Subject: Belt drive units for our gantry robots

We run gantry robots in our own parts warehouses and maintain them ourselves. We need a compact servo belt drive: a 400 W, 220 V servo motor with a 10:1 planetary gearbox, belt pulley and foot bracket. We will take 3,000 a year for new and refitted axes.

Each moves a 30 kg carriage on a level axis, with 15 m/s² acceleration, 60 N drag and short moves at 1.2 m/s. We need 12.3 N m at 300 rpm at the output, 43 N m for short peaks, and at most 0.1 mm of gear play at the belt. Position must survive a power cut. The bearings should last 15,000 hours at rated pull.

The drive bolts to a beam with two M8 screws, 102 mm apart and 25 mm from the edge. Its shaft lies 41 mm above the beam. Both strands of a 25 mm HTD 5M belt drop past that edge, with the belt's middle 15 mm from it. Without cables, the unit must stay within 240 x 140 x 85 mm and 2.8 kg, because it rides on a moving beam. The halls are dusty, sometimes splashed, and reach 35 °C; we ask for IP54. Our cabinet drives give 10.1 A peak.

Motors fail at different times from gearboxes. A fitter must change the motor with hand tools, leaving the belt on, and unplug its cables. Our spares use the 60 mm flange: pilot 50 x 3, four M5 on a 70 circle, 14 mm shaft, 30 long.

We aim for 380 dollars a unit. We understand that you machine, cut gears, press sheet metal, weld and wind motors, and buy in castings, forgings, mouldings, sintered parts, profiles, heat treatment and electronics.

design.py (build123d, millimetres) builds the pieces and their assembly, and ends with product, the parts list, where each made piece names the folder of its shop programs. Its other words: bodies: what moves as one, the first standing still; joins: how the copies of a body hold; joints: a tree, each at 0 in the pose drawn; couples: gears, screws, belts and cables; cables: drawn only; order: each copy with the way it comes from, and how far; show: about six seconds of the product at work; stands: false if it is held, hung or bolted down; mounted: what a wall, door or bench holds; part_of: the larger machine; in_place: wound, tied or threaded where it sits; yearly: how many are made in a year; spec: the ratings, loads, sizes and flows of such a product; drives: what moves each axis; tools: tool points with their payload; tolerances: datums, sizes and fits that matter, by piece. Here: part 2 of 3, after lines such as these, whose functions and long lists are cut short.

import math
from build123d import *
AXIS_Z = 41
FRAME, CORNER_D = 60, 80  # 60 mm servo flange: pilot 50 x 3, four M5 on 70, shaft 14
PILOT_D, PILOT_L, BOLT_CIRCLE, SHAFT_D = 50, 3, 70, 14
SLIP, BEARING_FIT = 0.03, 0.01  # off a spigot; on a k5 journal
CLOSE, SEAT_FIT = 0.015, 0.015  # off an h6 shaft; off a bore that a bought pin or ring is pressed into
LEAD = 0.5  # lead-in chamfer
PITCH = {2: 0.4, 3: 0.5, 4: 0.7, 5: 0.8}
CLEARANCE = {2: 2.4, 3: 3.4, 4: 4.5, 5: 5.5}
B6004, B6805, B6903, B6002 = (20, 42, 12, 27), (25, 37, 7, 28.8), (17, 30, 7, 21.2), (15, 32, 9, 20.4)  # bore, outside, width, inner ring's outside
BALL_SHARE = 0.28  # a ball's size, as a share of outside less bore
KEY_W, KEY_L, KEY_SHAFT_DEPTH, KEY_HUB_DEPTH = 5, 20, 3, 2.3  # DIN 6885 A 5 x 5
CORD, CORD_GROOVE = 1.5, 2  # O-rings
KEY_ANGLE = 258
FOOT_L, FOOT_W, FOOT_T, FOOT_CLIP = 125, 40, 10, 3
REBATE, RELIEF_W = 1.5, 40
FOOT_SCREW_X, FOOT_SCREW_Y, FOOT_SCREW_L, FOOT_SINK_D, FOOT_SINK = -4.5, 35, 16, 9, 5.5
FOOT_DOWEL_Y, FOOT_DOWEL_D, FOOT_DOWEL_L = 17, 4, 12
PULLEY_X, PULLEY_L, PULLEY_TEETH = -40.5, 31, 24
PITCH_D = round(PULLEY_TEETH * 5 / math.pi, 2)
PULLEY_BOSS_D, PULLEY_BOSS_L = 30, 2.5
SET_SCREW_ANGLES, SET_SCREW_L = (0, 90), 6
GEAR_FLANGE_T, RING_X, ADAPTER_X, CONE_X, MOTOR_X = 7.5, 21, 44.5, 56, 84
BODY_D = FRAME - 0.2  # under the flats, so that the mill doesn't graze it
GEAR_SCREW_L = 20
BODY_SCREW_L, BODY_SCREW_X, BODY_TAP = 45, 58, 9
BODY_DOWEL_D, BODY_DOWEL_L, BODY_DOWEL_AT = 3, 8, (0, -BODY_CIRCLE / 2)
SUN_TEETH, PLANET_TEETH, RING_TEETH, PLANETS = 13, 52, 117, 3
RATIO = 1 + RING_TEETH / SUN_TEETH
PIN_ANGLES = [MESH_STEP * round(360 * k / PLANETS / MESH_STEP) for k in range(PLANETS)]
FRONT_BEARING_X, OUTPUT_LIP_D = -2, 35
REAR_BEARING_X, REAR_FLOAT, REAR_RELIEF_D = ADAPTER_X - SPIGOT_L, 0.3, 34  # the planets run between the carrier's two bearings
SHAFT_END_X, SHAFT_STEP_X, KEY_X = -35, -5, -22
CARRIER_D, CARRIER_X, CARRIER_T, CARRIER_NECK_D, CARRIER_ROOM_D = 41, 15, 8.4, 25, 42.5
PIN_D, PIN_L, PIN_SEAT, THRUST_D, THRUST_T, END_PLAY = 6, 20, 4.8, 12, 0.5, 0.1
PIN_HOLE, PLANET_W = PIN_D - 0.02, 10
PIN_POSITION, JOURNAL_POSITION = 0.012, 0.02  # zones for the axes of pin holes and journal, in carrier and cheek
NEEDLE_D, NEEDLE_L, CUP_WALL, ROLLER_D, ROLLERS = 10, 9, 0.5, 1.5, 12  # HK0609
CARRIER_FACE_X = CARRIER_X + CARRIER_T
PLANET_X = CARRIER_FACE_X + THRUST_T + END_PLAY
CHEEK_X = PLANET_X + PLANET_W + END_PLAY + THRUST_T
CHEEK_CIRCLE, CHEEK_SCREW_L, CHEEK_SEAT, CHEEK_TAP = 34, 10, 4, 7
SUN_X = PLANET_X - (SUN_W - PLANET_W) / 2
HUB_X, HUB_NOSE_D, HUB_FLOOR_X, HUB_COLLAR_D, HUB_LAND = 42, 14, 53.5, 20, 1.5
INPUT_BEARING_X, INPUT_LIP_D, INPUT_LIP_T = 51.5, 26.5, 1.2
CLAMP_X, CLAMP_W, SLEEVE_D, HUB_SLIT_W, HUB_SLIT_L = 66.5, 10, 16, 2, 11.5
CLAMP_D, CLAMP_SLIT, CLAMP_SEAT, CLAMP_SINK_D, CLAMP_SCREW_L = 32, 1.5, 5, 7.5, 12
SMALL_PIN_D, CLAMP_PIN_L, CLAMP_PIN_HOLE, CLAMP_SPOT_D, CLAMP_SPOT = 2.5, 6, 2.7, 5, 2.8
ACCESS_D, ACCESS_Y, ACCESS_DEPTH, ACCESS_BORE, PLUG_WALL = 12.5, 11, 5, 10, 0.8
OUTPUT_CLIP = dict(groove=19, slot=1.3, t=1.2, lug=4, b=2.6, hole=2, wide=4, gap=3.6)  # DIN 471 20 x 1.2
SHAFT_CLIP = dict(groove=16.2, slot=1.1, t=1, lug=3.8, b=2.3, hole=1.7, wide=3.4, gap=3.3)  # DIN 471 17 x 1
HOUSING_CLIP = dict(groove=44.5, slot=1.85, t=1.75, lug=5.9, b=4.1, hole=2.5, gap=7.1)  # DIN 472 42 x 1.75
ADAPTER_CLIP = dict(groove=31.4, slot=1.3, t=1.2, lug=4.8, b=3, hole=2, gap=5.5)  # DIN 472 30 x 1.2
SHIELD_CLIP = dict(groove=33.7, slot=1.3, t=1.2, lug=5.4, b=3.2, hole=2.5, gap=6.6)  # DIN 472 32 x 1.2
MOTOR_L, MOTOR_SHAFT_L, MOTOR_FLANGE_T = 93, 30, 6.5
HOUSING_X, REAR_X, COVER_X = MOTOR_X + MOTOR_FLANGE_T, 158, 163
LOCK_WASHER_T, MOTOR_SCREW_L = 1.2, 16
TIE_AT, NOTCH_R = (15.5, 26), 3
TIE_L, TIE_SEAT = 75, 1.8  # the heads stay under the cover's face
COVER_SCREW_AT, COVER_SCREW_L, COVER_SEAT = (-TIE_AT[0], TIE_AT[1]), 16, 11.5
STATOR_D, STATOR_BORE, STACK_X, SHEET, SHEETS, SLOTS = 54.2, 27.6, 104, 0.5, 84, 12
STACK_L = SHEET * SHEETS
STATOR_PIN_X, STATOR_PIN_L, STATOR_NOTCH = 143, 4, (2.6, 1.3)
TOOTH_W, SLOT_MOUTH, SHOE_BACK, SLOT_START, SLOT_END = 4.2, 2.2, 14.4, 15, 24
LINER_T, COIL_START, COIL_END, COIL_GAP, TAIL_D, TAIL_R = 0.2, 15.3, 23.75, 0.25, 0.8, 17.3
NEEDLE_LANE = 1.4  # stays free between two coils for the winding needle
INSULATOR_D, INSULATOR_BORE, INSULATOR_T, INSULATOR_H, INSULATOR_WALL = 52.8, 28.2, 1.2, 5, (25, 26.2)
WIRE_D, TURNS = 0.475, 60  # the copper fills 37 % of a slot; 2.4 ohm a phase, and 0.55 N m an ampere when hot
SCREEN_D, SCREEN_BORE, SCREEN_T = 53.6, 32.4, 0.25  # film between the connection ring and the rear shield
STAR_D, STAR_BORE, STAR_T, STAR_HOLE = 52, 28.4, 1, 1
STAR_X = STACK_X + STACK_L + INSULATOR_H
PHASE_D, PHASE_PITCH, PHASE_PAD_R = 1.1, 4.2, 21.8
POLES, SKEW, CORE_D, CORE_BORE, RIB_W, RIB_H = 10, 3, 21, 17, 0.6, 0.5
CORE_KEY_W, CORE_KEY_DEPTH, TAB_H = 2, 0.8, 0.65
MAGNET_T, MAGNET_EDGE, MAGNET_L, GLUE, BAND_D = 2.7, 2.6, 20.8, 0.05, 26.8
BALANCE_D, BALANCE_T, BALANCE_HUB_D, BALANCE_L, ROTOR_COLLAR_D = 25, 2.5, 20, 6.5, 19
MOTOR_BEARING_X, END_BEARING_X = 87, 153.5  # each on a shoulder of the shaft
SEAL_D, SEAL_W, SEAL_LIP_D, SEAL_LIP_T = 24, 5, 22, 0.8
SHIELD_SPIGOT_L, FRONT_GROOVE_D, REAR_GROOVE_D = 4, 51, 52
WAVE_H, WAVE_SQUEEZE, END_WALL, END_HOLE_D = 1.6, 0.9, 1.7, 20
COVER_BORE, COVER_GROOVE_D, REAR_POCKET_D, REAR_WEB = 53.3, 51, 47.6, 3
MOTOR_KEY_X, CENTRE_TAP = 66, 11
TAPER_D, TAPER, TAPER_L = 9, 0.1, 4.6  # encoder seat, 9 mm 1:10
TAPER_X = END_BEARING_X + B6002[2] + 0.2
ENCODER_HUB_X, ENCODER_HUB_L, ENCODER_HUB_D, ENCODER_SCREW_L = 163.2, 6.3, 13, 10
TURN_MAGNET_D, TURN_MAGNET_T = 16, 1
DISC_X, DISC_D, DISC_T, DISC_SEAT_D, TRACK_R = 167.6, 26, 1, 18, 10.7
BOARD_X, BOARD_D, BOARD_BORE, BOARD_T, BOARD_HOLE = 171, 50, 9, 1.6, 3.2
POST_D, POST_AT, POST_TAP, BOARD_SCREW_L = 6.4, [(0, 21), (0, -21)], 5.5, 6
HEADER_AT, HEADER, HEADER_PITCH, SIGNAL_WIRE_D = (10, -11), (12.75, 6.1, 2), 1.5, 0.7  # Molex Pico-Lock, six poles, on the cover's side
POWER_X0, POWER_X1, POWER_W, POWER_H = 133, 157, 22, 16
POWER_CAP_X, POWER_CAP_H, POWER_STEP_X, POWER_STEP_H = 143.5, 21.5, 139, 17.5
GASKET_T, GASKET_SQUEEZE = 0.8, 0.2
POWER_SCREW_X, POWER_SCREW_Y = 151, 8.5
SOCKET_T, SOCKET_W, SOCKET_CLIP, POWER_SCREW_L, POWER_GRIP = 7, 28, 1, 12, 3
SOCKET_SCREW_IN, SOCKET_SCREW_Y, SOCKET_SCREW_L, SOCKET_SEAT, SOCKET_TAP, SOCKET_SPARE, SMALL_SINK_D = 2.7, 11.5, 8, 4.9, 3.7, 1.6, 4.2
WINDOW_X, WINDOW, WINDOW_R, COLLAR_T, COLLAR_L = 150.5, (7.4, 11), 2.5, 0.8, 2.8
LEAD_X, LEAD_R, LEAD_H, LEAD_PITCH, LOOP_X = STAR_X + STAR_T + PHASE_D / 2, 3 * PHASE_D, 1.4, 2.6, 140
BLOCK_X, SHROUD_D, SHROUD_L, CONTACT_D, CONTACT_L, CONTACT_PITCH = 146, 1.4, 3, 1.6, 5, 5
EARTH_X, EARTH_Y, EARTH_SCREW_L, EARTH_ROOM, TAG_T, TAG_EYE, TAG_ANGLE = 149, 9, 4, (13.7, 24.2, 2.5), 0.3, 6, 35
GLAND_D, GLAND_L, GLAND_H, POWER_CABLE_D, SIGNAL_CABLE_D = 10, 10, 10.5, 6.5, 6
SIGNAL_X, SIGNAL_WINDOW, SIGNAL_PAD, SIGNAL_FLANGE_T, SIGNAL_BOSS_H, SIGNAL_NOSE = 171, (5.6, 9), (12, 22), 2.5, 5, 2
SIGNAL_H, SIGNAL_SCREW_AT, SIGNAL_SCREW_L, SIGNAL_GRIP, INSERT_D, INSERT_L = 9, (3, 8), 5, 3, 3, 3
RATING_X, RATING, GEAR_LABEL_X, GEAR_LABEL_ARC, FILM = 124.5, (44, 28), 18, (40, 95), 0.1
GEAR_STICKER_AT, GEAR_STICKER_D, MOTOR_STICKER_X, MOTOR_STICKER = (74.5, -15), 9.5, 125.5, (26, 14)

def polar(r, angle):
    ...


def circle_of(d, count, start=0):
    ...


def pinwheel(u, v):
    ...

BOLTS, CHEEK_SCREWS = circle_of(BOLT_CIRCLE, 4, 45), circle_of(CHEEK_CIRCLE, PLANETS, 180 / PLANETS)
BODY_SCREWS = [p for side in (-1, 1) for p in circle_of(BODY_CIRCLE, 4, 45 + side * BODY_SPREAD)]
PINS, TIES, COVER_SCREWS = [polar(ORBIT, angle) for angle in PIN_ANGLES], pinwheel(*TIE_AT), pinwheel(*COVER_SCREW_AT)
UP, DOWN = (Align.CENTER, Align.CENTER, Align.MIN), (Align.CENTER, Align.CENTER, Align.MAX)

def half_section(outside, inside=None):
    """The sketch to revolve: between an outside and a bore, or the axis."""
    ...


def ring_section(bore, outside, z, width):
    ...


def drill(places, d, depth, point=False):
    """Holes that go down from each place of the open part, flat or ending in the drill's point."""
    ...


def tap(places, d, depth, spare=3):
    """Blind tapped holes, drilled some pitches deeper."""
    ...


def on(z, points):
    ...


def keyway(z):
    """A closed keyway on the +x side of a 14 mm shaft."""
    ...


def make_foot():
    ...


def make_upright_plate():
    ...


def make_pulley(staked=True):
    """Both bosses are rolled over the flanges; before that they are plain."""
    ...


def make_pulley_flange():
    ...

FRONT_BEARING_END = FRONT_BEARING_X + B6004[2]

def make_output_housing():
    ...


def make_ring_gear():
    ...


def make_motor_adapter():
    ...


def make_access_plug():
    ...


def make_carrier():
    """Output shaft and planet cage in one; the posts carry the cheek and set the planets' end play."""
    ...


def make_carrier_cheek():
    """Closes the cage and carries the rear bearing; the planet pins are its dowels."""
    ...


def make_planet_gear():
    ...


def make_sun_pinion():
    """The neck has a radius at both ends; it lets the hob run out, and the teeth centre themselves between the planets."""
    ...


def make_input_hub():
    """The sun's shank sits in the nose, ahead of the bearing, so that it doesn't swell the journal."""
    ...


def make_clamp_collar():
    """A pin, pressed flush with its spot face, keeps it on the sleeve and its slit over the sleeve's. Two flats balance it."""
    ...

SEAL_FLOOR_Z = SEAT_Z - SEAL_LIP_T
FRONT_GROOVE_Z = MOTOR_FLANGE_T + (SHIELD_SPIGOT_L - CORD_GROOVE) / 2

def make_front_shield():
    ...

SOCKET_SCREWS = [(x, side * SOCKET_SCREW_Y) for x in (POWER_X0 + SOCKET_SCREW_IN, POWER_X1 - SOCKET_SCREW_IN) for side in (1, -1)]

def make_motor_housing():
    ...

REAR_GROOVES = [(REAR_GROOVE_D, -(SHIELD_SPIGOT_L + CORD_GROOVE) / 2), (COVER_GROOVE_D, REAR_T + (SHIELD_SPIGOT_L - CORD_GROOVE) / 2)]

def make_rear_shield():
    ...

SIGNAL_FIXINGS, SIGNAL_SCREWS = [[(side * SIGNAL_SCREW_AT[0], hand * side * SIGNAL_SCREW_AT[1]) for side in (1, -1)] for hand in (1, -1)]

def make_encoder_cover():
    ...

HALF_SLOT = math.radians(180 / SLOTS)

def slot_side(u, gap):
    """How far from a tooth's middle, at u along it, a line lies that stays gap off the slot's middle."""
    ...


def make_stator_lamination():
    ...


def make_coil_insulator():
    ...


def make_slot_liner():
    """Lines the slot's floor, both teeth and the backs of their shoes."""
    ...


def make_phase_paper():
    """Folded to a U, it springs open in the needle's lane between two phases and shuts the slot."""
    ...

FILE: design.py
def tooth_winding():
    window_w, window_l = TOOTH_W + 2 * COIL_GAP, STACK_L + 2 * INSULATOR_T
    with BuildPart() as coil:
        for u in (COIL_START, COIL_END):
            build = slot_side(u, NEEDLE_LANE / 2) - window_w / 2
            with BuildSketch(Plane.YZ.offset(u)):
                RectangleRounded(window_w + 2 * build, window_l + 2 * build, build + COIL_GAP)
        loft()
        with BuildSketch(Plane.YZ):
            RectangleRounded(window_w, window_l, COIL_GAP)
        extrude(amount=STATOR_D, mode=Mode.SUBTRACT)
        with Locations((TAIL_R, 0, STACK_L / 2 + INSULATOR_H + STAR_T + 0.3)):
            Cylinder(TAIL_D / 2, INSULATOR_H - INSULATOR_T, align=DOWN)
    return coil.part


def make_coil():
    """Two neighbouring teeth, wound in opposite senses from one wire, which crosses over at the front."""
    with BuildPart() as coil:
        with PolarLocations(0, 2, angular_range=2 * 360 / SLOTS):
            add(tooth_winding())
        with Locations(Rot(Z=180 / SLOTS) * Pos(TAIL_R * math.cos(HALF_SLOT), 0, -STACK_L / 2 - 2 * INSULATOR_T) * Rot(X=90)):
            Cylinder(WIRE_D / 2, 2 * TAIL_R * math.sin(HALF_SLOT))
    return coil.part


COIL_PADS = circle_of(2 * TAIL_R, SLOTS)
LEAD_PADS = [(math.sqrt(PHASE_PAD_R**2 - v**2), v) for v in (0, -PHASE_PITCH, PHASE_PITCH)]  # U, V, W


def make_connection_ring():
    with BuildPart() as board:
        revolve(ring_section(STAR_BORE, STAR_D, 0, STAR_T), Axis.Z)
        drill(on(STAR_T, COIL_PADS + LEAD_PADS), STAR_HOLE, STAR_T)
    return board.part


def make_insulating_disc():
    with BuildPart() as disc:
        revolve(ring_section(SCREEN_BORE, SCREEN_D, 0, SCREEN_T), Axis.Z)
    return disc.part


# ================================================================ motor: rotor and encoder
SHAFT_X = MOTOR_X - MOTOR_SHAFT_L
ROTOR_JOURNAL_D, CORE_SEAT_D = B6002[0] + BEARING_FIT, CORE_BORE - SLIP
NOSE_Z, COLLAR_Z, CORE_Z = MOTOR_SHAFT_L - PILOT_L - 0.5, MOTOR_BEARING_X + B6002[2] - SHAFT_X, STACK_X - BALANCE_L - SHAFT_X
CORE_END_Z, TAPER_Z = END_BEARING_X - SHAFT_X, TAPER_X - SHAFT_X
SHAFT_OUTSIDE = [(SHAFT_D - CLOSE, 0, LEAD), (SHAFT_D - CLOSE, NOSE_Z - 1), (ROTOR_JOURNAL_D, NOSE_Z + 0.5), (ROTOR_JOURNAL_D, COLLAR_Z), (ROTOR_COLLAR_D, COLLAR_Z),
                 (ROTOR_COLLAR_D, CORE_Z), (CORE_SEAT_D, CORE_Z), (CORE_SEAT_D, CORE_END_Z, 0.2), (ROTOR_JOURNAL_D, CORE_END_Z), (ROTOR_JOURNAL_D, TAPER_Z, LEAD),
                 (TAPER_D, TAPER_Z), (TAPER_D - TAPER * TAPER_L, TAPER_Z + TAPER_L, 0.3)]
CORE_KEY_Z = STACK_X - CORE_KEY_W - SHAFT_X


def make_motor_shaft():
    with BuildPart() as shaft:
        revolve(half_section(SHAFT_OUTSIDE), Axis.Z)
        keyway(MOTOR_KEY_X - SHAFT_X)
        with BuildSketch(Plane.YZ.offset(CORE_SEAT_D / 2 - CORE_KEY_DEPTH)):  # open to the rear, for the rotor sheets' tabs
            SlotCenterPoint((0, CORE_END_Z), (0, CORE_KEY_Z), CORE_KEY_W)
        extrude(amount=CORE_KEY_W, mode=Mode.SUBTRACT)
        tap([Rot(X=180)], 5, CENTRE_TAP)
        tap([Pos(Z=TAPER_Z + TAPER_L)], 4, ENCODER_SCREW_L)
    return shaft.part


def rotor_section():
    """The tab lies half the skew off a pole, so a pack that is turned over stands skewed against the first."""
    with BuildSketch() as section:
        Circle(CORE_D / 2)
        with PolarLocations(CORE_D / 2, POLES, start_angle=180 / POLES - SKEW / 2):  # ribs that space the magnets
            Rectangle(2 * RIB_H, RIB_W)
        Circle(CORE_BORE / 2, mode=Mode.SUBTRACT)
        with Locations((CORE_BORE / 2, 0)):
            Rectangle(2 * TAB_H, CORE_KEY_W - SLIP)
    return section.sketch


def make_rotor_lamination():
    with BuildPart() as sheet:
        extrude(rotor_section(), amount=SHEET)
    return sheet.part


def make_magnet():
    """An arc, a little thinner at its edges and a little shorter than its pack."""
    seat = CORE_D / 2 + GLUE
    edge = lambda r, side: polar(r, side * (180 / POLES - math.degrees(math.asin((RIB_W / 2 + GLUE) / r))))
    with BuildPart() as magnet:
        with BuildSketch():
            with BuildLine():
                ThreePointArc(edge(seat, -1), (seat, 0), edge(seat, 1))
                ThreePointArc(edge(seat + MAGNET_EDGE, -1), (seat + MAGNET_T, 0), edge(seat + MAGNET_EDGE, 1))
                for side in (-1, 1):
                    Line(edge(seat, side), edge(seat + MAGNET_EDGE, side))
            make_face()
        extrude(amount=MAGNET_L)
    return magnet.part


def make_magnet_band():
    with BuildPart() as band:
        revolve(ring_section(CORE_D + 2 * (GLUE + MAGNET_T), BAND_D, 0, STACK_L), Axis.Z)
    return band.part


BALANCE_OUTSIDE = [(BALANCE_D, 0, 0.2), (BALANCE_D, BALANCE_T, 0.2), (BALANCE_HUB_D, BALANCE_T), (BALANCE_HUB_D, BALANCE_L, 0.2)]
BALANCE_INSIDE = [(CORE_SEAT_D - 0.05, 0, 0.3), (CORE_SEAT_D - 0.05, BALANCE_L, 0.3)]


def make_balance_ring():
    with BuildPart() as ring:
        revolve(half_section(BALANCE_OUTSIDE, BALANCE_INSIDE), Axis.Z)
    return ring.part


DISC_Z, SOCKET_DEPTH = DISC_X - ENCODER_HUB_X, TAPER_L
TAPER_MOUTH_D = TAPER_D - TAPER * (ENCODER_HUB_X - TAPER_X)
ENCODER_HUB_OUTSIDE = [(DISC_SEAT_D, 0, 0.3), (DISC_SEAT_D, DISC_Z), (ENCODER_HUB_D - SLIP, DISC_Z), (ENCODER_HUB_D - SLIP, ENCODER_HUB_L, 0.3)]
ENCODER_HUB_INSIDE = [(TAPER_MOUTH_D, 0, 0.3), (TAPER_MOUTH_D - TAPER * SOCKET_DEPTH, SOCKET_DEPTH), (CLEARANCE[4], SOCKET_DEPTH), (CLEARANCE[4], ENCODER_HUB_L)]


def make_encoder_hub():
    """As wide as the disc's seat all along the taper, which wedges it open; its screw is tightened to 1.2 N m."""
    with BuildPart() as hub:
        revolve(half_section(ENCODER_HUB_OUTSIDE, ENCODER_HUB_INSIDE), Axis.Z)
    return hub.part


def make_encoder_board():
    """The parts are on its upper side, which faces the disc; only the header is on the other."""
    with BuildPart() as board:
        revolve(ring_section(BOARD_BORE, BOARD_D, 0, BOARD_T), Axis.Z)
        drill(on(BOARD_T, POST_AT), BOARD_HOLE, BOARD_T)
    return board.part


# ================================================================ bought parts
def make_ring(bore, outside, width):
    """Thrust washer, code disc, ring magnet, threaded insert."""
    with BuildPart() as ring:
        revolve(ring_section(bore, outside, 0, width), Axis.Z)
    return ring.part


def make_screw(d, length, head_d, head_h, key, crown):
    with BuildPart() as screw:
        revolve(half_section([(d, -length, 0.12 * d), (d, 0), (head_d, 0), (head_d, head_h)]), Axis.Z)
        fillet(screw.edges().filter_by(GeomType.CIRCLE).sort_by(Axis.Z)[-1], crown)
        with BuildSketch(Plane.XY.offset(head_h)):
            RegularPolygon(key / 2, 6, major_radius=False)
        extrude(amount=-0.55 * head_h, mode=Mode.SUBTRACT)
    return screw.part


def make_cap_screw(d, length):
    head_d, key = {2: (3.8, 1.5), 3: (5.5, 2.5), 4: (7, 3), 5: (8.5, 4)}[d]  # ISO 4762
    return make_screw(d, length, head_d, d, key, 0.1 * d)


def make_button_screw(d, length):
    head_d, key = {3: (5.7, 2), 4: (7.6, 2.5)}[d]  # ISO 7380
    return make_screw(d, length, head_d, 0.55 * d, key, 0.47 * d)


def make_cover_screw():
    with BuildPart() as screw:  # ISO 7045 M3
        revolve(half_section([(3, -COVER_SCREW_L, 0.36), (3, 0), (5.6, 0), (5.6, 2.4)]), Axis.Z)
        fillet(screw.edges().filter_by(GeomType.CIRCLE).sort_by(Axis.Z)[-1], 1.2)
        with BuildSketch(Plane.XY.offset(2.4)):
            Rectangle(3, 0.7)
            Rectangle(0.7, 3)
        extrude(amount=-1.4, mode=Mode.SUBTRACT)
    return screw.part


def make_set_screw():
    with BuildPart() as screw:  # ISO 4026 M4
        revolve(half_section([(4, -SET_SCREW_L, 0.48), (4, 0)]), Axis.Z)
        with BuildSketch():
            RegularPolygon(1, 6, major_radius=False)
        extrude(amount=-2.3, mode=Mode.SUBTRACT)
    return screw.part


def make_lock_washer():
    with BuildPart() as washer:  # DIN 127 B, M5
        revolve(ring_section(5.1, 9.2, 0, LOCK_WASHER_T), Axis.Z)
        with Locations(Location((4.6, 0, LOCK_WASHER_T / 2), (30, 0, 0))):
            Box(4.6, 0.3, 4 * LOCK_WASHER_T, mode=Mode.SUBTRACT)
    return washer.part


def make_pin(d, length):
    with BuildPart() as pin:
        revolve(half_section([(d, 0, 0.1 * d), (d, length, 0.1 * d)]), Axis.Z)
    return pin.part


def make_key(height):
    with BuildPart() as key:
        with BuildSketch():
            SlotOverall(KEY_L, KEY_W)
        extrude(amount=height)
        chamfer(key.edges().filter_by(Plane.XY), 0.3)
    return key.part


def make_inner_ring(bore, outside, width, middle):
    """All five ball bearings are 2RS, with C3 clearance."""
    with BuildPart() as ring:
        revolve(half_section([(middle, 0), (middle, width)], [(bore, 0, 0.3), (bore, width, 0.3)]), Axis.Z)
        with Locations((0, 0, width / 2)):
            Torus((bore + outside) / 4, BALL_SHARE * (outside - bore) / 2 + 0.02, mode=Mode.SUBTRACT)  # the raceway
    return ring.part


def make_outer_ring(bore, outside, width, middle):
    rim = outside - 0.25 * (outside - bore)
    inside = [(rim, 0), (rim, 0.4), (middle + 0.2, 0.4), (middle + 0.2, width - 0.4), (rim, width - 0.4), (rim, width)]
    with BuildPart() as ring:
        revolve(half_section([(outside, 0, 0.3), (outside, width, 0.3)], inside), Axis.Z)
        with Locations((0, 0, width / 2)):
            Torus((bore + outside) / 4, BALL_SHARE * (outside - bore) / 2)
    return ring.part


def make_needle_cup():
    with BuildPart() as cup:
        Cylinder(NEEDLE_D / 2, NEEDLE_L)
        fillet(cup.edges().filter_by(GeomType.CIRCLE), 0.8 * CUP_WALL)
        Cylinder(NEEDLE_D / 2 - CUP_WALL, NEEDLE_L - 2 * CUP_WALL, mode=Mode.SUBTRACT)
        Cylinder(PIN_D / 2 + 0.2 * ROLLER_D, NEEDLE_L, mode=Mode.SUBTRACT)  # the lips keep the cage in
    return Pos(0, 0, NEEDLE_L / 2) * cup.part


def make_needle_cage():
    middle, room = (PIN_D + ROLLER_D) / 2, NEEDLE_L - 2 * CUP_WALL
    with BuildPart() as cage:
        Cylinder(middle + 0.25 * ROLLER_D, room - 0.2)
        Cylinder(middle - 0.2 * ROLLER_D, room, mode=Mode.SUBTRACT)
        with PolarLocations(middle, ROLLERS):
            Cylinder(ROLLER_D / 2 - 0.01, room - 0.4 * ROLLER_D - 0.6)
    return Pos(0, 0, NEEDLE_L / 2) * cage.part


def make_shaft_circlip(groove, slot, t, lug, b, hole, wide, gap):
    inner, across = groove / 2, (gap + wide) / 2
    with BuildPart() as ring:
        with BuildSketch() as flat:
            with Locations((0, 0.2 * b)):
                Circle(inner + 0.8 * b)
            with Locations((-across, -0.6 * inner), (across, -0.6 * inner)):
                Rectangle(wide, inner + lug, align=(Align.CENTER, Align.MAX))
            Circle(inner + lug, mode=Mode.INTERSECT)
            Circle(inner, mode=Mode.SUBTRACT)
            Rectangle(gap, inner + 2 * lug, align=(Align.CENTER, Align.MAX), mode=Mode.SUBTRACT)
            fillet(flat.vertices(), 0.15 * b)
            down = math.sqrt((inner + lug - hole) ** 2 - across**2)
            with Locations((-across, -down), (across, -down)):
                Circle(hole / 2, mode=Mode.SUBTRACT)
        extrude(amount=t)
    return ring.part


def make_bore_circlip(groove, slot, t, lug, b, hole, gap):
    outer = groove / 2
    reach, across = outer - lug + hole, gap / 2 + hole
    turn = math.asin(across / reach)
    with BuildPart() as ring:
        with BuildSketch() as flat:
            Circle(outer + b)
            with Locations((0, -0.2 * b)):
                Circle(outer - 0.8 * b, mode=Mode.SUBTRACT)
            with Locations(Rot(Z=math.degrees(turn))):
                with Locations((-gap / 4, -outer)):
                    Rectangle(2 * hole + gap / 2, 2 * lug)
            mirror(about=Plane.YZ)
            Circle(outer, mode=Mode.INTERSECT)
            Rectangle(gap, 2 * outer, align=(Align.CENTER, Align.MAX), mode=Mode.SUBTRACT)
            fillet(flat.vertices(), 0.2 * b)
            with Locations(*[(side * across, -reach * math.cos(turn)) for side in (-1, 1)]):
                Circle(hole / 2, mode=Mode.SUBTRACT)
        extrude(amount=t)
    return ring.part


def make_wave_washer():
    """At its free height, which is more than its room."""
    thickness = 0.4
    wave = (WAVE_H + WAVE_SQUEEZE - thickness) / 2
    rim = lambda d: Edge.make_spline([(*polar(d / 2, a), wave + wave * math.cos(math.radians(3 * a))) for a in range(0, 360, 10)], periodic=True)
    with BuildPart() as washer:
        extrude(Face.make_surface_from_curves(rim(26.4), rim(31.6)), amount=thickness, dir=(0, 0, 1))
    return washer.part


def make_shaft_seal():
    """Its spring side faces the gearbox."""
    r, h, w = B6002[0] / 2, (SEAL_D - B6002[0]) / 2, SEAL_W
    case = [(0.93, 0), (1, 0.1), (1, 0.9), (0.93, 1), (0.76, 1), (0.72, 0.95), (0.72, 0.28)]
    lip = [(0.3, 0.28), (0.25, 0.42), (0.3, 0.56), (0.3, 0.76), (0.36, 0.8), (0.36, 0.88), (0.3, 0.95), (0.23, 0.95), (0, 0.72), (0.205, 0.28), (0.22, 0)]
    with BuildPart() as seal:
        with BuildSketch(Plane.XZ):
            with BuildLine():
                Polyline(*[(r + a * h, b * w) for a, b in case], *[(r + a * w, b * w) for a, b in lip], close=True)
            make_face()
            with Locations((r + 0.34 * w, 0.66 * w)):
                Circle(0.07 * w)  # garter spring
        revolve(axis=Axis.Z)
    return seal.part


def make_o_ring(bore):
    with BuildPart() as ring:
        Torus((bore + CORD) / 2, CORD / 2)
    return ring.part


def make_earth_tag():
    with BuildPart() as tag:
        with BuildSketch():
            Circle(2.75)
            SlotCenterPoint((TAG_EYE / 2, 0), (TAG_EYE, 0), 3)
            Circle(1.6, mode=Mode.SUBTRACT)
            with PolarLocations(1.6, 6, start_angle=30):  # leaves the teeth that lock the screw
                Rectangle(1, 0.7, mode=Mode.SUBTRACT)
            with Locations((TAG_EYE, 0)):
                Circle(0.7, mode=Mode.SUBTRACT)
        extrude(amount=TAG_T)
    return tag.part


# The connectors stand on z = 0, the motor's side, with x along the motor and the origin at their window.
POWER_MIDDLE, POWER_L = (POWER_X0 + POWER_X1) / 2 - WINDOW_X, POWER_X1 - POWER_X0
POWER_SCREWS, SOCKET_HOLES = [(POWER_SCREW_X - WINDOW_X, side * POWER_SCREW_Y) for side in (1, -1)], [(x - WINDOW_X, y) for x, y in SOCKET_SCREWS]
POWER_SEAT, POWER_THREAD = SOCKET_T + POWER_SCREW_L - POWER_GRIP, POWER_GRIP + 0.6
CONTACTS = [(POWER_SCREW_X - WINDOW_X + u, v) for u, v in pinwheel(CONTACT_PITCH / 2, CONTACT_PITCH / 2)]
LANES = [(k - 1.5) * LEAD_PITCH for k in range(4)]  # V, U, W, earth
RETURN_H, LOOP_ROOM_X = LEAD_H + 2 * LEAD_R, LOOP_X - LEAD_R - PHASE_D
COLLAR = [size - 0.2 for size in WINDOW]
LEAD_ROOM_W, HOOD_H = COLLAR[1] - 2 * COLLAR_T, RETURN_H + SHROUD_D / 2 + 1


def socket_plan():
    with BuildSketch() as plan:
        with Locations((POWER_MIDDLE, 0)):
            RectangleRounded(POWER_L, SOCKET_W, 1.5)
        with Locations(*SOCKET_HOLES):
            Circle(CLEARANCE[2] / 2, mode=Mode.SUBTRACT)
    return plan.sketch


def earth_room():
    with BuildSketch() as room:
        with Locations((EARTH_X + 3.2 - WINDOW_X, 0)):
            RectangleRounded(*EARTH_ROOM[:2], 3, align=(Align.MAX, Align.CENTER))
    return room.sketch


def lead_room(end, wall=0):
    """From the front of the leads' loops to x = end."""
    with BuildSketch() as room:
        with Locations((LOOP_ROOM_X - wall - WINDOW_X, 0)):
            RectangleRounded(end - LOOP_ROOM_X + 2 * wall, LEAD_ROOM_W + 2 * wall, 0.1 + wall, align=(Align.MIN, Align.CENTER))
    return room.sketch


def make_power_gasket():
    with BuildPart() as gasket:
        with BuildSketch():
            add(socket_plan())
            add([earth_room(), lead_room(WINDOW_X)], mode=Mode.SUBTRACT)
            RectangleRounded(WINDOW[1], WINDOW[0], WINDOW_R, rotation=90, mode=Mode.SUBTRACT)
        extrude(amount=GASKET_T + GASKET_SQUEEZE)
    return gasket.part


def make_power_socket():
    """A collar lines the housing's window. The leads loop under the hood, and their crimped contacts click into shrouds far from any metal."""
    with BuildPart() as socket:
        extrude(Pos(Z=GASKET_T) * socket_plan(), amount=SOCKET_T - GASKET_T)
        chamfer(socket.edges().filter_by(Axis.X).group_by(Axis.Z)[-1], SOCKET_CLIP)
        extrude(Pos(Z=SOCKET_T) * lead_room(POWER_X1 - 2, 1), amount=HOOD_H - SOCKET_T)
        extrude(earth_room(), amount=EARTH_ROOM[2], mode=Mode.SUBTRACT)
        with BuildSketch(Plane.XY.offset(-COLLAR_L)):
            RectangleRounded(COLLAR[1], COLLAR[0], WINDOW_R - 0.1, rotation=90)
        extrude(amount=COLLAR_L + SOCKET_T)
        with BuildSketch(Plane.XY.offset(-COLLAR_L)):
            RectangleRounded(LEAD_ROOM_W, COLLAR[0] - 2 * COLLAR_T, WINDOW_R - 0.1 - COLLAR_T, rotation=90)
        extrude(amount=COLLAR_L + LEAD_R, mode=Mode.SUBTRACT)
        for end, top in ((WINDOW_X, LEAD_R), (BLOCK_X, HOOD_H - 0.9)):
            extrude(Pos(Z=GASKET_T / 2) * lead_room(end), amount=top - GASKET_T / 2, mode=Mode.SUBTRACT)
        drill([Pos(BLOCK_X - WINDOW_X, v, RETURN_H) * Rot(Y=-90) for v in LANES], SHROUD_D, SHROUD_L)
        with Locations(*on(HOOD_H, CONTACTS)):
            Cylinder(CONTACT_D / 2, CONTACT_L, align=UP)
        drill(on(SOCKET_T, SOCKET_HOLES), SMALL_SINK_D, SOCKET_T - SOCKET_SEAT)
        drill(on(SOCKET_T, POWER_SCREWS), 3, POWER_THREAD)  # brass inserts for the plug's screws
    return socket.part

def make_power_plug():
    steps = [(POWER_X0, POWER_H), (POWER_STEP_X, POWER_STEP_H), (POWER_CAP_X, POWER_CAP_H)]
    with BuildPart() as plug:
        with BuildSketch(Plane.XZ) as side:
            for x, height in steps:
                with Locations((x - WINDOW_X, SOCKET_T)):
                    Rectangle(POWER_X1 - x, height - SOCKET_T, align=Align.MIN)
            fillet(side.vertices().filter_by_position(Axis.Y, SOCKET_T + 1, POWER_CAP_H), 0.7)
        extrude(amount=POWER_W / 2, both=True)
        with Locations(Pos(POWER_X0 - WINDOW_X, 0, GLAND_H) * Rot(Y=-90)):
            Cone(GLAND_D / 2, GLAND_D / 2 - 0.7, GLAND_L, align=UP)
            Cylinder(POWER_CABLE_D / 2, GLAND_L, align=UP, mode=Mode.SUBTRACT)
        extrude(lead_room(POWER_X1 - 2, 1.1), amount=HOOD_H + 0.1, mode=Mode.SUBTRACT)
        drill(on(HOOD_H + CONTACT_L + 1, CONTACTS), CONTACT_D, CONTACT_L + 1)
        drill(on(POWER_CAP_H, POWER_SCREWS), 2 * NOTCH_R, POWER_CAP_H - POWER_SEAT)
        drill(on(POWER_CAP_H, POWER_SCREWS), CLEARANCE[3], POWER_CAP_H)
    return plug.part


SIGNAL_SEAT, SIGNAL_THREAD = SIGNAL_BOSS_H + SIGNAL_SCREW_L - SIGNAL_GRIP, SIGNAL_GRIP + 0.6
SIGNAL_GLAND_L, SIGNAL_GLAND_H = 6, 6.4


def make_encoder_gasket():
    with BuildPart() as gasket:
        with BuildSketch():
            RectangleRounded(*SIGNAL_PAD, 2)
            RectangleRounded(*SIGNAL_WINDOW, 1, mode=Mode.SUBTRACT)
            with Locations(*SIGNAL_FIXINGS):
                Circle(CLEARANCE[2] / 2, mode=Mode.SUBTRACT)
        extrude(amount=GASKET_T + GASKET_SQUEEZE)
    return gasket.part


def make_encoder_socket():
    with BuildPart() as socket:
        with BuildSketch(Plane.XY.offset(GASKET_T)):
            RectangleRounded(*SIGNAL_PAD, 2)
        extrude(amount=SIGNAL_FLANGE_T - GASKET_T)
        with BuildSketch(Plane.XY.offset(-SIGNAL_NOSE)):
            RectangleRounded(SIGNAL_WINDOW[0] - 0.3, SIGNAL_WINDOW[1] - 0.3, 1)
        extrude(amount=SIGNAL_NOSE + SIGNAL_BOSS_H)
        with Locations(*on(SIGNAL_FLANGE_T, SIGNAL_SCREWS)):  # bosses with brass inserts for the plug's screws
            Cylinder(SMALL_SINK_D / 2, SIGNAL_BOSS_H - SIGNAL_FLANGE_T, align=UP)
        drill(on(SIGNAL_BOSS_H, SIGNAL_SCREWS), 2, SIGNAL_THREAD)
        drill(on(SIGNAL_FLANGE_T, SIGNAL_FIXINGS), CLEARANCE[2], SIGNAL_FLANGE_T)
    return socket.part


def make_encoder_plug():
    with BuildPart() as plug:
        with BuildSketch(Plane.XY.offset(SIGNAL_FLANGE_T)):
            RectangleRounded(*SIGNAL_PAD, 2)
        extrude(amount=SIGNAL_H - SIGNAL_FLANGE_T)
        chamfer(plug.edges().group_by(Axis.Z)[-1], 1.5)
        with Locations(Pos(0, SIGNAL_PAD[1] / 2 - 1.5, SIGNAL_GLAND_H) * Rot(X=-90)):
            Cylinder(SIGNAL_CABLE_D / 2 + 0.8, SIGNAL_GLAND_L + 1.5, align=UP)
        drill([Pos(0, SIGNAL_PAD[1] / 2 + SIGNAL_GLAND_L, SIGNAL_GLAND_H) * Rot(X=-90)], SIGNAL_CABLE_D, SIGNAL_GLAND_L - 1)
        with BuildSketch():
            RectangleRounded(SIGNAL_WINDOW[0] - 0.2, SIGNAL_WINDOW[1] - 0.2, 1)
            with Locations(*SIGNAL_SCREWS, *SIGNAL_FIXINGS):
                Circle(SMALL_SINK_D / 2 + 0.1)
        extrude(amount=SIGNAL_BOSS_H, mode=Mode.SUBTRACT)
        drill(on(2 * SIGNAL_H, SIGNAL_SCREWS), SMALL_SINK_D, 2 * SIGNAL_H - SIGNAL_SEAT)
        drill(on(SIGNAL_H, SIGNAL_SCREWS), CLEARANCE[2], SIGNAL_H)
    return plug.part


PLUG_BODY, LATCH, LATCH_Y = (9.6, 6.6, 1.4), (0.35, 1, 0.8), 1  # the lead plug and its two side latches


def lead_plug_shape(play):
    with BuildPart() as plug:
        with Locations((0, 0.6 - HEADER[1] / 2 - play, HEADER[2] / 2)):
            Box(PLUG_BODY[0] + 2 * play, PLUG_BODY[1], PLUG_BODY[2] + 2 * play, align=(Align.CENTER, Align.MIN, Align.CENTER))
        with Locations((0, LATCH_Y, HEADER[2] / 2)):
            Box(PLUG_BODY[0] + 2 * LATCH[0] + 2 * play, LATCH[1] + 2 * play, LATCH[2] + 2 * play)
    return plug.part


def make_board_header():
    """Its mouth looks along +y."""
    with BuildPart() as header:
        Box(*HEADER, align=UP)
        add(lead_plug_shape(0.02), mode=Mode.SUBTRACT)
    return header.part


def make_lead_plug():
    return lead_plug_shape(0)


def make_rating_plate():
    with BuildPart() as label:
        with BuildSketch():
            RectangleRounded(*RATING, 2.5)
        extrude(amount=FILM)
    return label.part


def make_gearbox_label():
    with BuildPart() as label:
        revolve(ring_section(BODY_D, BODY_D + 2 * FILM, 0, ADAPTER_X - GEAR_LABEL_X), Axis.Z, GEAR_LABEL_ARC[1])
    return label.part


def make_gearbox_sticker():
    with BuildPart() as sticker:
        Cylinder(GEAR_STICKER_D / 2, FILM, align=UP)
    return sticker.part


def make_motor_sticker():
    long, high = MOTOR_STICKER
    with BuildPart() as sticker:
        with BuildSketch():
            Polygon((long / 2, 0), (0, high / 2), (-long / 2, 0), (0, -high / 2))
        extrude(amount=FILM)
    return sticker.part


# ================================================================ assembly
def at(x, turn=0):
    """On the axis at x, turned about it."""
    return Pos(x, 0, AXIS_Z) * Plane.YZ.location * Rot(Z=turn)


def beside(x, out=0, up=0):
    """On the motor's connector side."""
    return Pos(x, FRAME / 2 + out, AXIS_Z + up) * Rot(X=-90)


def in_keyway(x, turn):
    return at(x, turn) * Pos(X=SHAFT_D / 2 - KEY_SHAFT_DEPTH) * Rot(Y=90)


def on_pin(x, k, turn=0):
    return at(x, KEY_ANGLE) * Pos(*PINS[k]) * Rot(Z=turn)


FLIP = Rot(X=180)
PLANET_TURNS = [(KEY_ANGLE + angle) * (1 - RING_TEETH / PLANET_TEETH) - KEY_ANGLE for angle in PIN_ANGLES]
SUN_TURN = 180 / SUN_TEETH + RATIO * KEY_ANGLE
SET_SCREW_SEATS = (SHAFT_D / 2 - KEY_SHAFT_DEPTH + KEY_W, SHAFT_D / 2)
BOARD_PLACE = at(BOARD_X + BOARD_T) * FLIP
HEADER_PLACE = at(BOARD_X + BOARD_T) * Pos(*HEADER_AT) * Rot(Z=90)
STACK_MIDDLE, STACK_END = STACK_X + STACK_L / 2, STACK_X + STACK_L
ROTOR_TURN, PACK = -90, SHEETS // 2
MAGNET_TURNS = [(row, ROTOR_TURN + SKEW * (row - 0.5) + 360 * k / POLES) for row in (0, 1) for k in range(POLES)]
TEETH = [360 * k / SLOTS for k in range(SLOTS)]

if __name__ == "__main__":
    flange, planet, thrust, insulator, balance = make_pulley_flange(), make_planet_gear(), make_ring(PIN_D + 0.1, THRUST_D, THRUST_T), make_coil_insulator(), make_balance_ring()
    stator_sheet, rotor_sheet, liner, paper, coil, magnet = make_stator_lamination(), make_rotor_lamination(), make_slot_liner(), make_phase_paper(), make_coil(), make_magnet()
    motor_inner, motor_outer, cup, needles, lock_washer = make_inner_ring(*B6002), make_outer_ring(*B6002), make_needle_cup(), make_needle_cage(), make_lock_washer()
    needle_x = PLANET_X + (PLANET_W - NEEDLE_L) / 2
    assembly = Compound(children=[
        Pos() * make_foot(),  # Foot-1
        at(0) * make_upright_plate(),  # Upright plate-1
        Pos(FOOT_SCREW_X, FOOT_DOWEL_Y, FOOT_T - REBATE - FOOT_DOWEL_L / 2) * make_pin(FOOT_DOWEL_D, FOOT_DOWEL_L),  # Foot dowel-1
        *[Pos(FOOT_SCREW_X, y, FOOT_SINK) * FLIP * make_cap_screw(5, FOOT_SCREW_L) for y in (FOOT_SCREW_Y, -FOOT_SCREW_Y)],  # Foot screw
        at(PULLEY_X, KEY_ANGLE) * make_pulley(),  # Pulley-1
        at(PULLEY_X + PULLEY_BOSS_L) * FLIP * flange,  # Pulley flange-1
        at(PULLEY_X + PULLEY_L - PULLEY_BOSS_L) * flange,  # Pulley flange-2
        in_keyway(KEY_X, KEY_ANGLE) * make_key(KEY_W),  # Key-1
        *[at(PULLEY_X + PULLEY_L / 2, KEY_ANGLE + a) * Pos(X=r + SET_SCREW_L) * Rot(Y=90) * make_set_screw() for a, r in zip(SET_SCREW_ANGLES, SET_SCREW_SEATS)],  # Set screw
        at(0) * make_output_housing(),  # Output housing-1
        *[at(x) * Pos(*p) * lock_washer for x in (HOUSING_X, GEAR_FLANGE_T) for p in BOLTS],  # Lock washer
        *[at(GEAR_FLANGE_T + LOCK_WASHER_T) * Pos(*p) * make_cap_screw(5, GEAR_SCREW_L) for p in BOLTS],  # Gearbox screw
        at(RING_X) * make_ring_gear(),  # Ring gear-1
        at(GEAR_LABEL_X, GEAR_LABEL_ARC[0]) * make_gearbox_label(),  # Gearbox label-1
        at(ADAPTER_X) * make_motor_adapter(),  # Motor adapter-1
        Pos(*GEAR_STICKER_AT, AXIS_Z + FRAME / 2) * make_gearbox_sticker(),  # Gearbox sticker-1
        *[at(x - BODY_DOWEL_L / 2) * Pos(*BODY_DOWEL_AT) * make_pin(BODY_DOWEL_D, BODY_DOWEL_L) for x in (RING_X, ADAPTER_X)],  # Ring dowel
        *[at(BODY_SCREW_X) * Pos(*p) * make_cap_screw(3, BODY_SCREW_L) for p in BODY_SCREWS],  # Body screw
        at(CLAMP_X) * Pos(-FRAME / 2, ACCESS_Y) * Rot(Y=-90) * make_access_plug(),  # Access plug-1
        at(FRONT_BEARING_X) * make_outer_ring(*B6004),  # Gearbox bearing outer-1
        at(FRONT_BEARING_X) * make_inner_ring(*B6004),  # Gearbox bearing inner-1
        at(REAR_BEARING_X) * make_outer_ring(*B6805),  # Carrier bearing outer-1
        at(REAR_BEARING_X) * make_inner_ring(*B6805),  # Carrier bearing inner-1
        at(INPUT_BEARING_X) * make_outer_ring(*B6903),  # Input bearing outer-1
        at(INPUT_BEARING_X) * make_inner_ring(*B6903),  # Input bearing inner-1
        at(FRONT_BEARING_X - OUTPUT_CLIP["t"], KEY_ANGLE) * make_shaft_circlip(**OUTPUT_CLIP),  # Output circlip-1
        at(FRONT_BEARING_END) * make_bore_circlip(**HOUSING_CLIP),  # Housing circlip-1
        at(INPUT_BEARING_X - SHAFT_CLIP["t"]) * make_shaft_circlip(**SHAFT_CLIP),  # Shaft circlip-1
        at(INPUT_BEARING_X + B6903[2]) * make_bore_circlip(**ADAPTER_CLIP),  # Adapter circlip-1
        at(0, KEY_ANGLE) * make_carrier(),  # Carrier-1
        *[on_pin(CARRIER_FACE_X - PIN_SEAT, k) * make_pin(PIN_D, PIN_L) for k in range(PLANETS)],  # Planet pin
        *[on_pin(x, k) * thrust for x in (CARRIER_FACE_X, CHEEK_X - THRUST_T) for k in range(PLANETS)],  # Thrust washer
        *[on_pin(PLANET_X, k, PLANET_TURNS[k]) * planet for k in range(PLANETS)],  # Planet gear
        *[on_pin(needle_x, k) * cup for k in range(PLANETS)],  # Needle cup
        *[on_pin(needle_x, k) * needles for k in range(PLANETS)],  # Needle cage
        at(CHEEK_X, KEY_ANGLE) * make_carrier_cheek(),  # Carrier cheek-1
        *[at(CHEEK_X + CHEEK_SEAT, KEY_ANGLE) * Pos(*p) * make_cap_screw(3, CHEEK_SCREW_L) for p in CHEEK_SCREWS],  # Cheek screw
        at(SUN_X, SUN_TURN) * make_sun_pinion(),  # Sun pinion-1
        at(HUB_X) * make_input_hub(),  # Input hub-1
        at(CLAMP_X - CLAMP_W / 2) * make_clamp_collar(),  # Clamp collar-1
        Pos(CLAMP_X, 0, AXIS_Z - CLAMP_D / 2 + CLAMP_SPOT) * make_pin(SMALL_PIN_D, CLAMP_PIN_L),  # Clamp pin-1
        at(CLAMP_X) * Pos(-CLAMP_SEAT, ACCESS_Y) * Rot(Y=-90) * make_cap_screw(4, CLAMP_SCREW_L),  # Clamp screw-1
        at(MOTOR_X) * make_front_shield(),  # Front shield-1
        *[at(HOUSING_X + LOCK_WASHER_T) * Pos(*p) * make_cap_screw(5, MOTOR_SCREW_L) for p in BOLTS],  # Motor screw
        at(MOTOR_X + SEAL_FLOOR_Z) * FLIP * make_shaft_seal(),  # Shaft seal-1
        *[at(x) * motor_outer for x in (MOTOR_BEARING_X, END_BEARING_X)],  # Motor bearing outer
        *[at(x) * motor_inner for x in (MOTOR_BEARING_X, END_BEARING_X)],  # Motor bearing inner
        at(MOTOR_BEARING_X + B6002[2]) * make_bore_circlip(**SHIELD_CLIP),  # Shield circlip-1
        at(END_BEARING_X + B6002[2] - WAVE_SQUEEZE / 2) * make_wave_washer(),  # Wave washer-1
        at(HOUSING_X) * make_motor_housing(),  # Motor housing-1
        Pos(RATING_X, 0, AXIS_Z + FRAME / 2) * make_rating_plate(),  # Rating plate-1
        Pos(MOTOR_STICKER_X, -FRAME / 2, AXIS_Z) * Rot(X=90) * make_motor_sticker(),  # Motor sticker-1
        at(MOTOR_X + FRONT_GROOVE_Z + CORD_GROOVE / 2) * make_o_ring(FRONT_GROOVE_D),  # Shield O-ring-1
        at(REAR_X + REAR_GROOVES[0][1] + CORD_GROOVE / 2) * make_o_ring(REAR_GROOVE_D),  # Housing O-ring-1
        beside(STATOR_PIN_X, -STATOR_PIN_L) * make_pin(SMALL_PIN_D, STATOR_PIN_L),  # Stator pin-1
        *[at(STACK_X + k * SHEET) * stator_sheet for k in range(SHEETS)],  # Stator lamination
        at(STACK_X) * FLIP * insulator,  # Coil insulator-1
        at(STACK_END) * insulator,  # Coil insulator-2
        *[at(STACK_MIDDLE, turn) * liner for turn in TEETH],  # Slot liner
        *[at(STACK_MIDDLE, turn) * coil for turn in TEETH[::2]],  # Coil
        *[at(STACK_MIDDLE, turn - 180 / SLOTS) * paper for turn in TEETH[::2]],  # Phase paper
        at(STAR_X) * make_connection_ring(),  # Connection ring-1
        at(SHAFT_X, ROTOR_TURN) * make_motor_shaft(),  # Motor shaft-1
        in_keyway(MOTOR_KEY_X, ROTOR_TURN) * make_key(KEY_W / 2),  # Half key-1
        at(STACK_X) * FLIP * balance,  # Balance ring-1
        at(STACK_END) * balance,  # Balance ring-2
        *[at(STACK_X + (k + k // PACK) * SHEET, ROTOR_TURN) * Rot(X=180 * (k // PACK)) * rotor_sheet for k in range(SHEETS)],  # Rotor lamination
        *[at(STACK_X + row * (STACK_L - MAGNET_L), turn) * magnet for row, turn in MAGNET_TURNS],  # Magnet
        at(STACK_X) * make_magnet_band(),  # Magnet band-1
        at(REAR_X) * make_rear_shield(),  # Rear shield-1
        at(END_BEARING_X - SCREEN_T) * make_insulating_disc(),  # Insulating disc-1
        *[at(REAR_X + TIE_SEAT) * Pos(*p) * make_cap_screw(3, TIE_L) for p in TIES],  # Tie screw
        at(ENCODER_HUB_X) * make_encoder_hub(),  # Encoder hub-1
        at(DISC_X) * make_ring(ENCODER_HUB_D, DISC_D, DISC_T),  # Code disc-1
        at(DISC_X + DISC_T) * make_ring(ENCODER_HUB_D, TURN_MAGNET_D, TURN_MAGNET_T),  # Turn magnet-1
        at(ENCODER_HUB_X + ENCODER_HUB_L) * make_button_screw(4, ENCODER_SCREW_L),  # Encoder screw-1
        BOARD_PLACE * make_encoder_board(),  # Encoder board-1
        HEADER_PLACE * make_board_header(),  # Board header-1
        HEADER_PLACE * make_lead_plug(),  # Lead plug-1
        *[at(BOARD_X + BOARD_T) * Pos(*p) * make_button_screw(3, BOARD_SCREW_L) for p in POST_AT],  # Board screw
        at(REAR_X + REAR_GROOVES[1][1] + CORD_GROOVE / 2) * make_o_ring(COVER_GROOVE_D),  # Cover O-ring-1
        at(COVER_X) * make_encoder_cover(),  # Encoder cover-1
        *[at(COVER_X + COVER_SEAT) * Pos(*p) * make_cover_screw() for p in COVER_SCREWS],  # Cover screw
        *[beside(SIGNAL_X, -INSERT_L) * Pos(*p) * make_ring(2, INSERT_D, INSERT_L) for p in SIGNAL_FIXINGS],  # Cover insert
        beside(SIGNAL_X) * make_encoder_gasket(),  # Encoder gasket-1
        beside(SIGNAL_X) * make_encoder_socket(),  # Encoder socket-1
        *[beside(SIGNAL_X, SIGNAL_FLANGE_T) * Pos(*p) * make_cap_screw(2, SIGNAL_SCREW_L) for p in SIGNAL_FIXINGS],  # Encoder socket screw
        beside(SIGNAL_X) * make_encoder_plug(),  # Encoder plug-1
        *[beside(SIGNAL_X, SIGNAL_SEAT) * Pos(*p) * make_cap_screw(2, SIGNAL_SCREW_L) for p in SIGNAL_SCREWS],  # Encoder plug screw
        beside(EARTH_X, 0, EARTH_Y) * Rot(Z=180 - TAG_ANGLE) * make_earth_tag(),  # Earth tag-1
        beside(EARTH_X, TAG_T, EARTH_Y) * make_button_screw(3, EARTH_SCREW_L),  # Earth screw-1
        beside(WINDOW_X) * make_power_gasket(),  # Power gasket-1
        beside(WINDOW_X) * make_power_socket(),  # Power socket-1
        *[beside(WINDOW_X, SOCKET_SEAT) * Pos(*p) * make_cap_screw(2, SOCKET_SCREW_L) for p in SOCKET_HOLES],  # Power socket screw
        beside(WINDOW_X) * make_power_plug(),  # Power plug-1
        *[beside(WINDOW_X, POWER_SEAT) * Pos(*p) * make_cap_screw(3, POWER_SCREW_L) for p in POWER_SCREWS],  # Power plug screw
    ])


# ================================================================ product
def copies(name, count, first=1):
    return [f"{name}-{k}" for k in range(first, first + count)]


def made(folder, material, finish, **more):
    return {"folder": folder, "material": material, "finish": finish, **more}


def bought(name, material, finish, grams, **more):
    return {"bought": name, "material": material, "finish": finish, "grams": grams, **more}


def black_screw(name):
    return {"bought": name, "finish": "blackened steel"}


def inserts(d, places, top, depth):
    """The threads of a bought socket."""
    return [{"male": False, "d": d, "pitch": PITCH[d], "from": [u, v, top], "to": [u, v, top - depth]} for u, v in places]


def put(names, way, travel, **more):
    return {"put": [names] if isinstance(names, str) else names, "from": way, "travel": travel, **more}


def one_by_one(names, way, travel):
    return [put(name, way, travel) for name in names]


def group(name, first, *steps):
    return {"group": name, "steps": [{"put": [first]}, *steps]}


def pin_pattern(seat_z, hole_z, journal_d, journal_z):
    """The three pin holes are held to the face that seats and to one another, and the journal to them."""
    holes = [[u, v, hole_z] for u, v in PINS]
    journal = {"at": [0, 0, journal_z], "d": journal_d, "position": JOURNAL_POSITION}
    return {"datums": [[1 - CARRIER_D / 2, 0, seat_z], *holes[:2]], "features": [*[{"at": hole, "size": "H7", "position": PIN_POSITION} for hole in holes], journal]}


def bearing(kind, k=1):
    return [f"{kind} bearing outer-{k}", f"{kind} bearing inner-{k}"]


def lead(d, finish, *points):
    """A cable on the frame; points are (x, y, height above the axis), with or without a direction."""
    return {"d": d, "finish": finish, "through": [["frame", [p[0], p[1], AXIS_Z + p[2]], *p[3:]] for p in points]}


FRONT, REAR, FAR, NEAR, ABOVE, BELOW = [-1, 0, 0], [1, 0, 0], [0, 1, 0], [0, -1, 0], [0, 0, 1], [0, 0, -1]
STATOR_SHEETS, ROTOR_SHEETS = copies("Stator lamination", SHEETS), copies("Rotor lamination", SHEETS)
MAGNETS, COILS, LINERS, PAPERS = copies("Magnet", 2 * POLES), copies("Coil", SLOTS // 2), copies("Slot liner", SLOTS), copies("Phase paper", SLOTS // 2)
PACKS = ROTOR_SHEETS[:PACK], ROTOR_SHEETS[PACK:]
AXIS, EACH_PLANET = [0, 0, AXIS_Z], range(1, PLANETS + 1)
ALLOY, DIE_CAST, CORE_STEEL, GEAR_STEEL = "aluminium 6061-T6", "aluminium A380", "electrical steel M400-50A", "case-hardening steel 16MnCr5"
BRACKET_BLACK, MOTOR_BLACK, BLASTED = "#2a2c33 anodised aluminium", "#232327 paint", "#c9c9c4 anodised aluminium"
radial = lambda angle: [0, *polar(1, angle)]
MOTOR_TORQUE, MOTOR_PEAK, MOTOR_RPM, EFFICIENCY = 1.27, 4.45, 3000, 0.97
OUTPUT_TORQUE = round(MOTOR_TORQUE * RATIO * EFFICIENCY, 1)
BELT_AT, BELT_FACTOR = [PULLEY_X + PULLEY_L / 2, -PITCH_D / 2, AXIS_Z], 1.3  # where the belt leaves the pulley; with its pretension it loads the shaft with 1.3 times its pull


def encoder_wire(k):
    """From the board's plug round the back of the board to the socket: long enough to hold the cover 50 mm off, and the board keeps it from the disc."""
    x, r, edge = BOARD_X + BOARD_T + HEADER[2] / 2, -HEADER_AT[1] + HEADER_PITCH * (k - 2.5), BOARD_X + BOARD_T + 0.6
    return [(x, HEADER_AT[0] + HEADER[1] / 2 - 0.6 - PLUG_BODY[1], -r, NEAR), (x, 0, -r, NEAR), (x, -r, 0, ABOVE), (x, 0, r, FAR),
            (edge, BOARD_D / 2 - 2, k - 2.5, FAR), (edge, FRAME / 2 - SIGNAL_NOSE, k - 2.5, FAR)]


def loop(lane):
    """A power lead's slack under the socket's hood, and its way into the shroud."""
    y = FRAME / 2
    return [(LOOP_X, y + LEAD_H, lane, FRONT), (LOOP_X - LEAD_R, y + LEAD_H + LEAD_R, lane, FAR), (LOOP_X, y + RETURN_H, lane, REAR), (BLOCK_X + SHROUD_L, y + RETURN_H, lane, REAR)]


def phase_lead(u, v, lane):
    y, bunched = FRAME / 2 + LEAD_H, 0.8 * v
    return [(LEAD_X, u, v, FAR), (LEAD_X, y - LEAD_R, bunched, FAR), (LEAD_X - LEAD_R, y, bunched, FRONT), *loop(lane)]


def earth_lead():
    along, down = polar(1, TAG_ANGLE)
    return [(EARTH_X - TAG_EYE * along, FRAME / 2 + TAG_T + PHASE_D / 2, EARTH_Y - TAG_EYE * down, [-along, 0, -down]), *loop(LANES[3])]


product = {
    "name": "Servo belt drive unit, 400 W with 10:1 planetary gearbox",
    "yearly": 3000,
    "part_of": "belt axis of a gantry robot",
    "mounted": ["Foot-1"],
    "stands": False,
    "pieces": {
        "Foot": made("foot", ALLOY, BRACKET_BLACK),
        "Upright plate": made("upright_plate", ALLOY, BRACKET_BLACK, inside="aluminium"),
        "Pulley": made("pulley", ALLOY, BRACKET_BLACK, set=True),
        "Pulley flange": made("pulley_flange", "aluminium 5052-H32", "#45474c anodised aluminium"),
        "Output housing": made("output_housing", ALLOY, BLASTED),
        "Ring gear": made("ring_gear", "alloy steel 42CrMo4", "#8e8b82 steel"),
        "Motor adapter": made("motor_adapter", ALLOY, BLASTED),
        "Access plug": made("access_plug", "TPE", "black plastic"),
        "Carrier": made("carrier", "alloy steel 42CrMo4", "bright steel"),
        "Carrier cheek": made("carrier_cheek", "steel C45", "bright steel"),
        "Planet gear": made("planet_gear", GEAR_STEEL, "steel"),
        "Sun pinion": made("sun_pinion", GEAR_STEEL, "steel"),
        "Input hub": made("input_hub", "alloy steel 42CrMo4", "bright steel"),
        "Clamp collar": made("clamp_collar", "steel C45", "blackened steel"),
        "Front shield": made("front_shield", DIE_CAST, MOTOR_BLACK),
        "Motor housing": made("motor_housing", "aluminium 6063-T6", MOTOR_BLACK),
        "Rear shield": made("rear_shield", DIE_CAST, MOTOR_BLACK),
        "Encoder cover": made("encoder_cover", "PBT-GF30", "#2c2c30 plastic"),
        "Stator lamination": made("stator_lamination", CORE_STEEL, "steel"),
        "Coil insulator": made("coil_insulator", "PBT-GF30 V0", "black plastic"),
        "Connection ring": made("connection_ring", "FR4", "green plastic"),
        "Insulating disc": made("insulating_disc", "PET", "white plastic"),
        "Motor shaft": made("motor_shaft", "steel C45", "bright steel"),
        "Rotor lamination": made("rotor_lamination", CORE_STEEL, "steel"),
        "Balance ring": made("balance_ring", ALLOY, "aluminium"),
        "Encoder hub": made("encoder_hub", ALLOY, "aluminium"),
        "Encoder board": made("encoder_board", "FR4", "green plastic"),
        "Foot dowel": {"bought": f"ISO2338 {FOOT_DOWEL_D}x{FOOT_DOWEL_L}"},
        "Ring dowel": {"bought": f"ISO2338 {BODY_DOWEL_D}x{BODY_DOWEL_L}"},
        "Clamp pin": {"bought": f"ISO2338 {SMALL_PIN_D}x{CLAMP_PIN_L}"},
        "Stator pin": {"bought": f"ISO2338 {SMALL_PIN_D}x{STATOR_PIN_L}"},
        "Foot screw": black_screw(f"ISO4762 M5x{FOOT_SCREW_L}"),
        "Gearbox screw": black_screw(f"ISO4762 M5x{GEAR_SCREW_L}"),
        "Motor screw": black_screw(f"ISO4762 M5x{MOTOR_SCREW_L}"),
        "Body screw": black_screw(f"ISO4762 M3x{BODY_SCREW_L}"),
        "Cheek screw": black_screw(f"ISO4762 M3x{CHEEK_SCREW_L}"),
        "Clamp screw": black_screw(f"ISO4762 M4x{CLAMP_SCREW_L}"),
        "Tie screw": black_screw(f"ISO4762 M3x{TIE_L}"),
        "Power plug screw": black_screw(f"ISO4762 M3x{POWER_SCREW_L}"),
        "Power socket screw": black_screw(f"ISO4762 M2x{SOCKET_SCREW_L}"),
        "Encoder plug screw": black_screw(f"ISO4762 M2x{SIGNAL_SCREW_L}"),
        "Encoder socket screw": black_screw(f"ISO4762 M2x{SIGNAL_SCREW_L}"),
        "Cover screw": black_screw(f"ISO7045 M3x{COVER_SCREW_L}"),
        "Set screw": black_screw(f"ISO4026 M4x{SET_SCREW_L}"),
        "Encoder screw": {"bought": f"ISO7380 M4x{ENCODER_SCREW_L}"},
        "Board screw": {"bought": f"ISO7380 M3x{BOARD_SCREW_L}"},
        "Earth screw": {"bought": f"ISO7380 M3x{EARTH_SCREW_L}"},
        "Cover insert": bought(f"heat-set insert M2 x {INSERT_L}", "brass", "brass", 0.1, threads=[{"male": False, "d": 2, "pitch": PITCH[2], "from": [0, 0, INSERT_L], "to": [0, 0, 0]}]),
        "Lock washer": bought("spring lock washer M5, DIN 127 B, 5.1 x 9.2 x 1.2", "spring steel", "blackened steel", 0.36),
        "Key": bought("parallel key DIN6885 A 5 x 5 x 20, steel C45", "steel C45", "bright steel", 3.7),
        "Half key": bought("balancing half key 5 x 2.5 x 20, steel C45", "steel C45", "bright steel", 1.8),
        "Gearbox bearing outer": bought("BEARING 6004", "bearing steel 100Cr6", "steel", 47, inside="black rubber"),
        "Gearbox bearing inner": bought("BEARING 6004", "bearing steel 100Cr6", "steel", 22),
        "Carrier bearing outer": bought("BEARING 6805", "bearing steel 100Cr6", "steel", 14),
        "Carrier bearing inner": bought("BEARING 6805", "bearing steel 100Cr6", "steel", 8),

        "Input bearing outer": bought("BEARING 6903", "bearing steel 100Cr6", "steel", 12),
        "Input bearing inner": bought("BEARING 6903", "bearing steel 100Cr6", "steel", 6),
        "Motor bearing outer": bought("BEARING 6002", "bearing steel 100Cr6", "steel", 21),
        "Motor bearing inner": bought("BEARING 6002", "bearing steel 100Cr6", "steel", 9),
        "Needle cup": bought("drawn cup needle bearing HK0609, 6 x 10 x 9", "case-hardened sheet steel", "bright steel", 1.38),
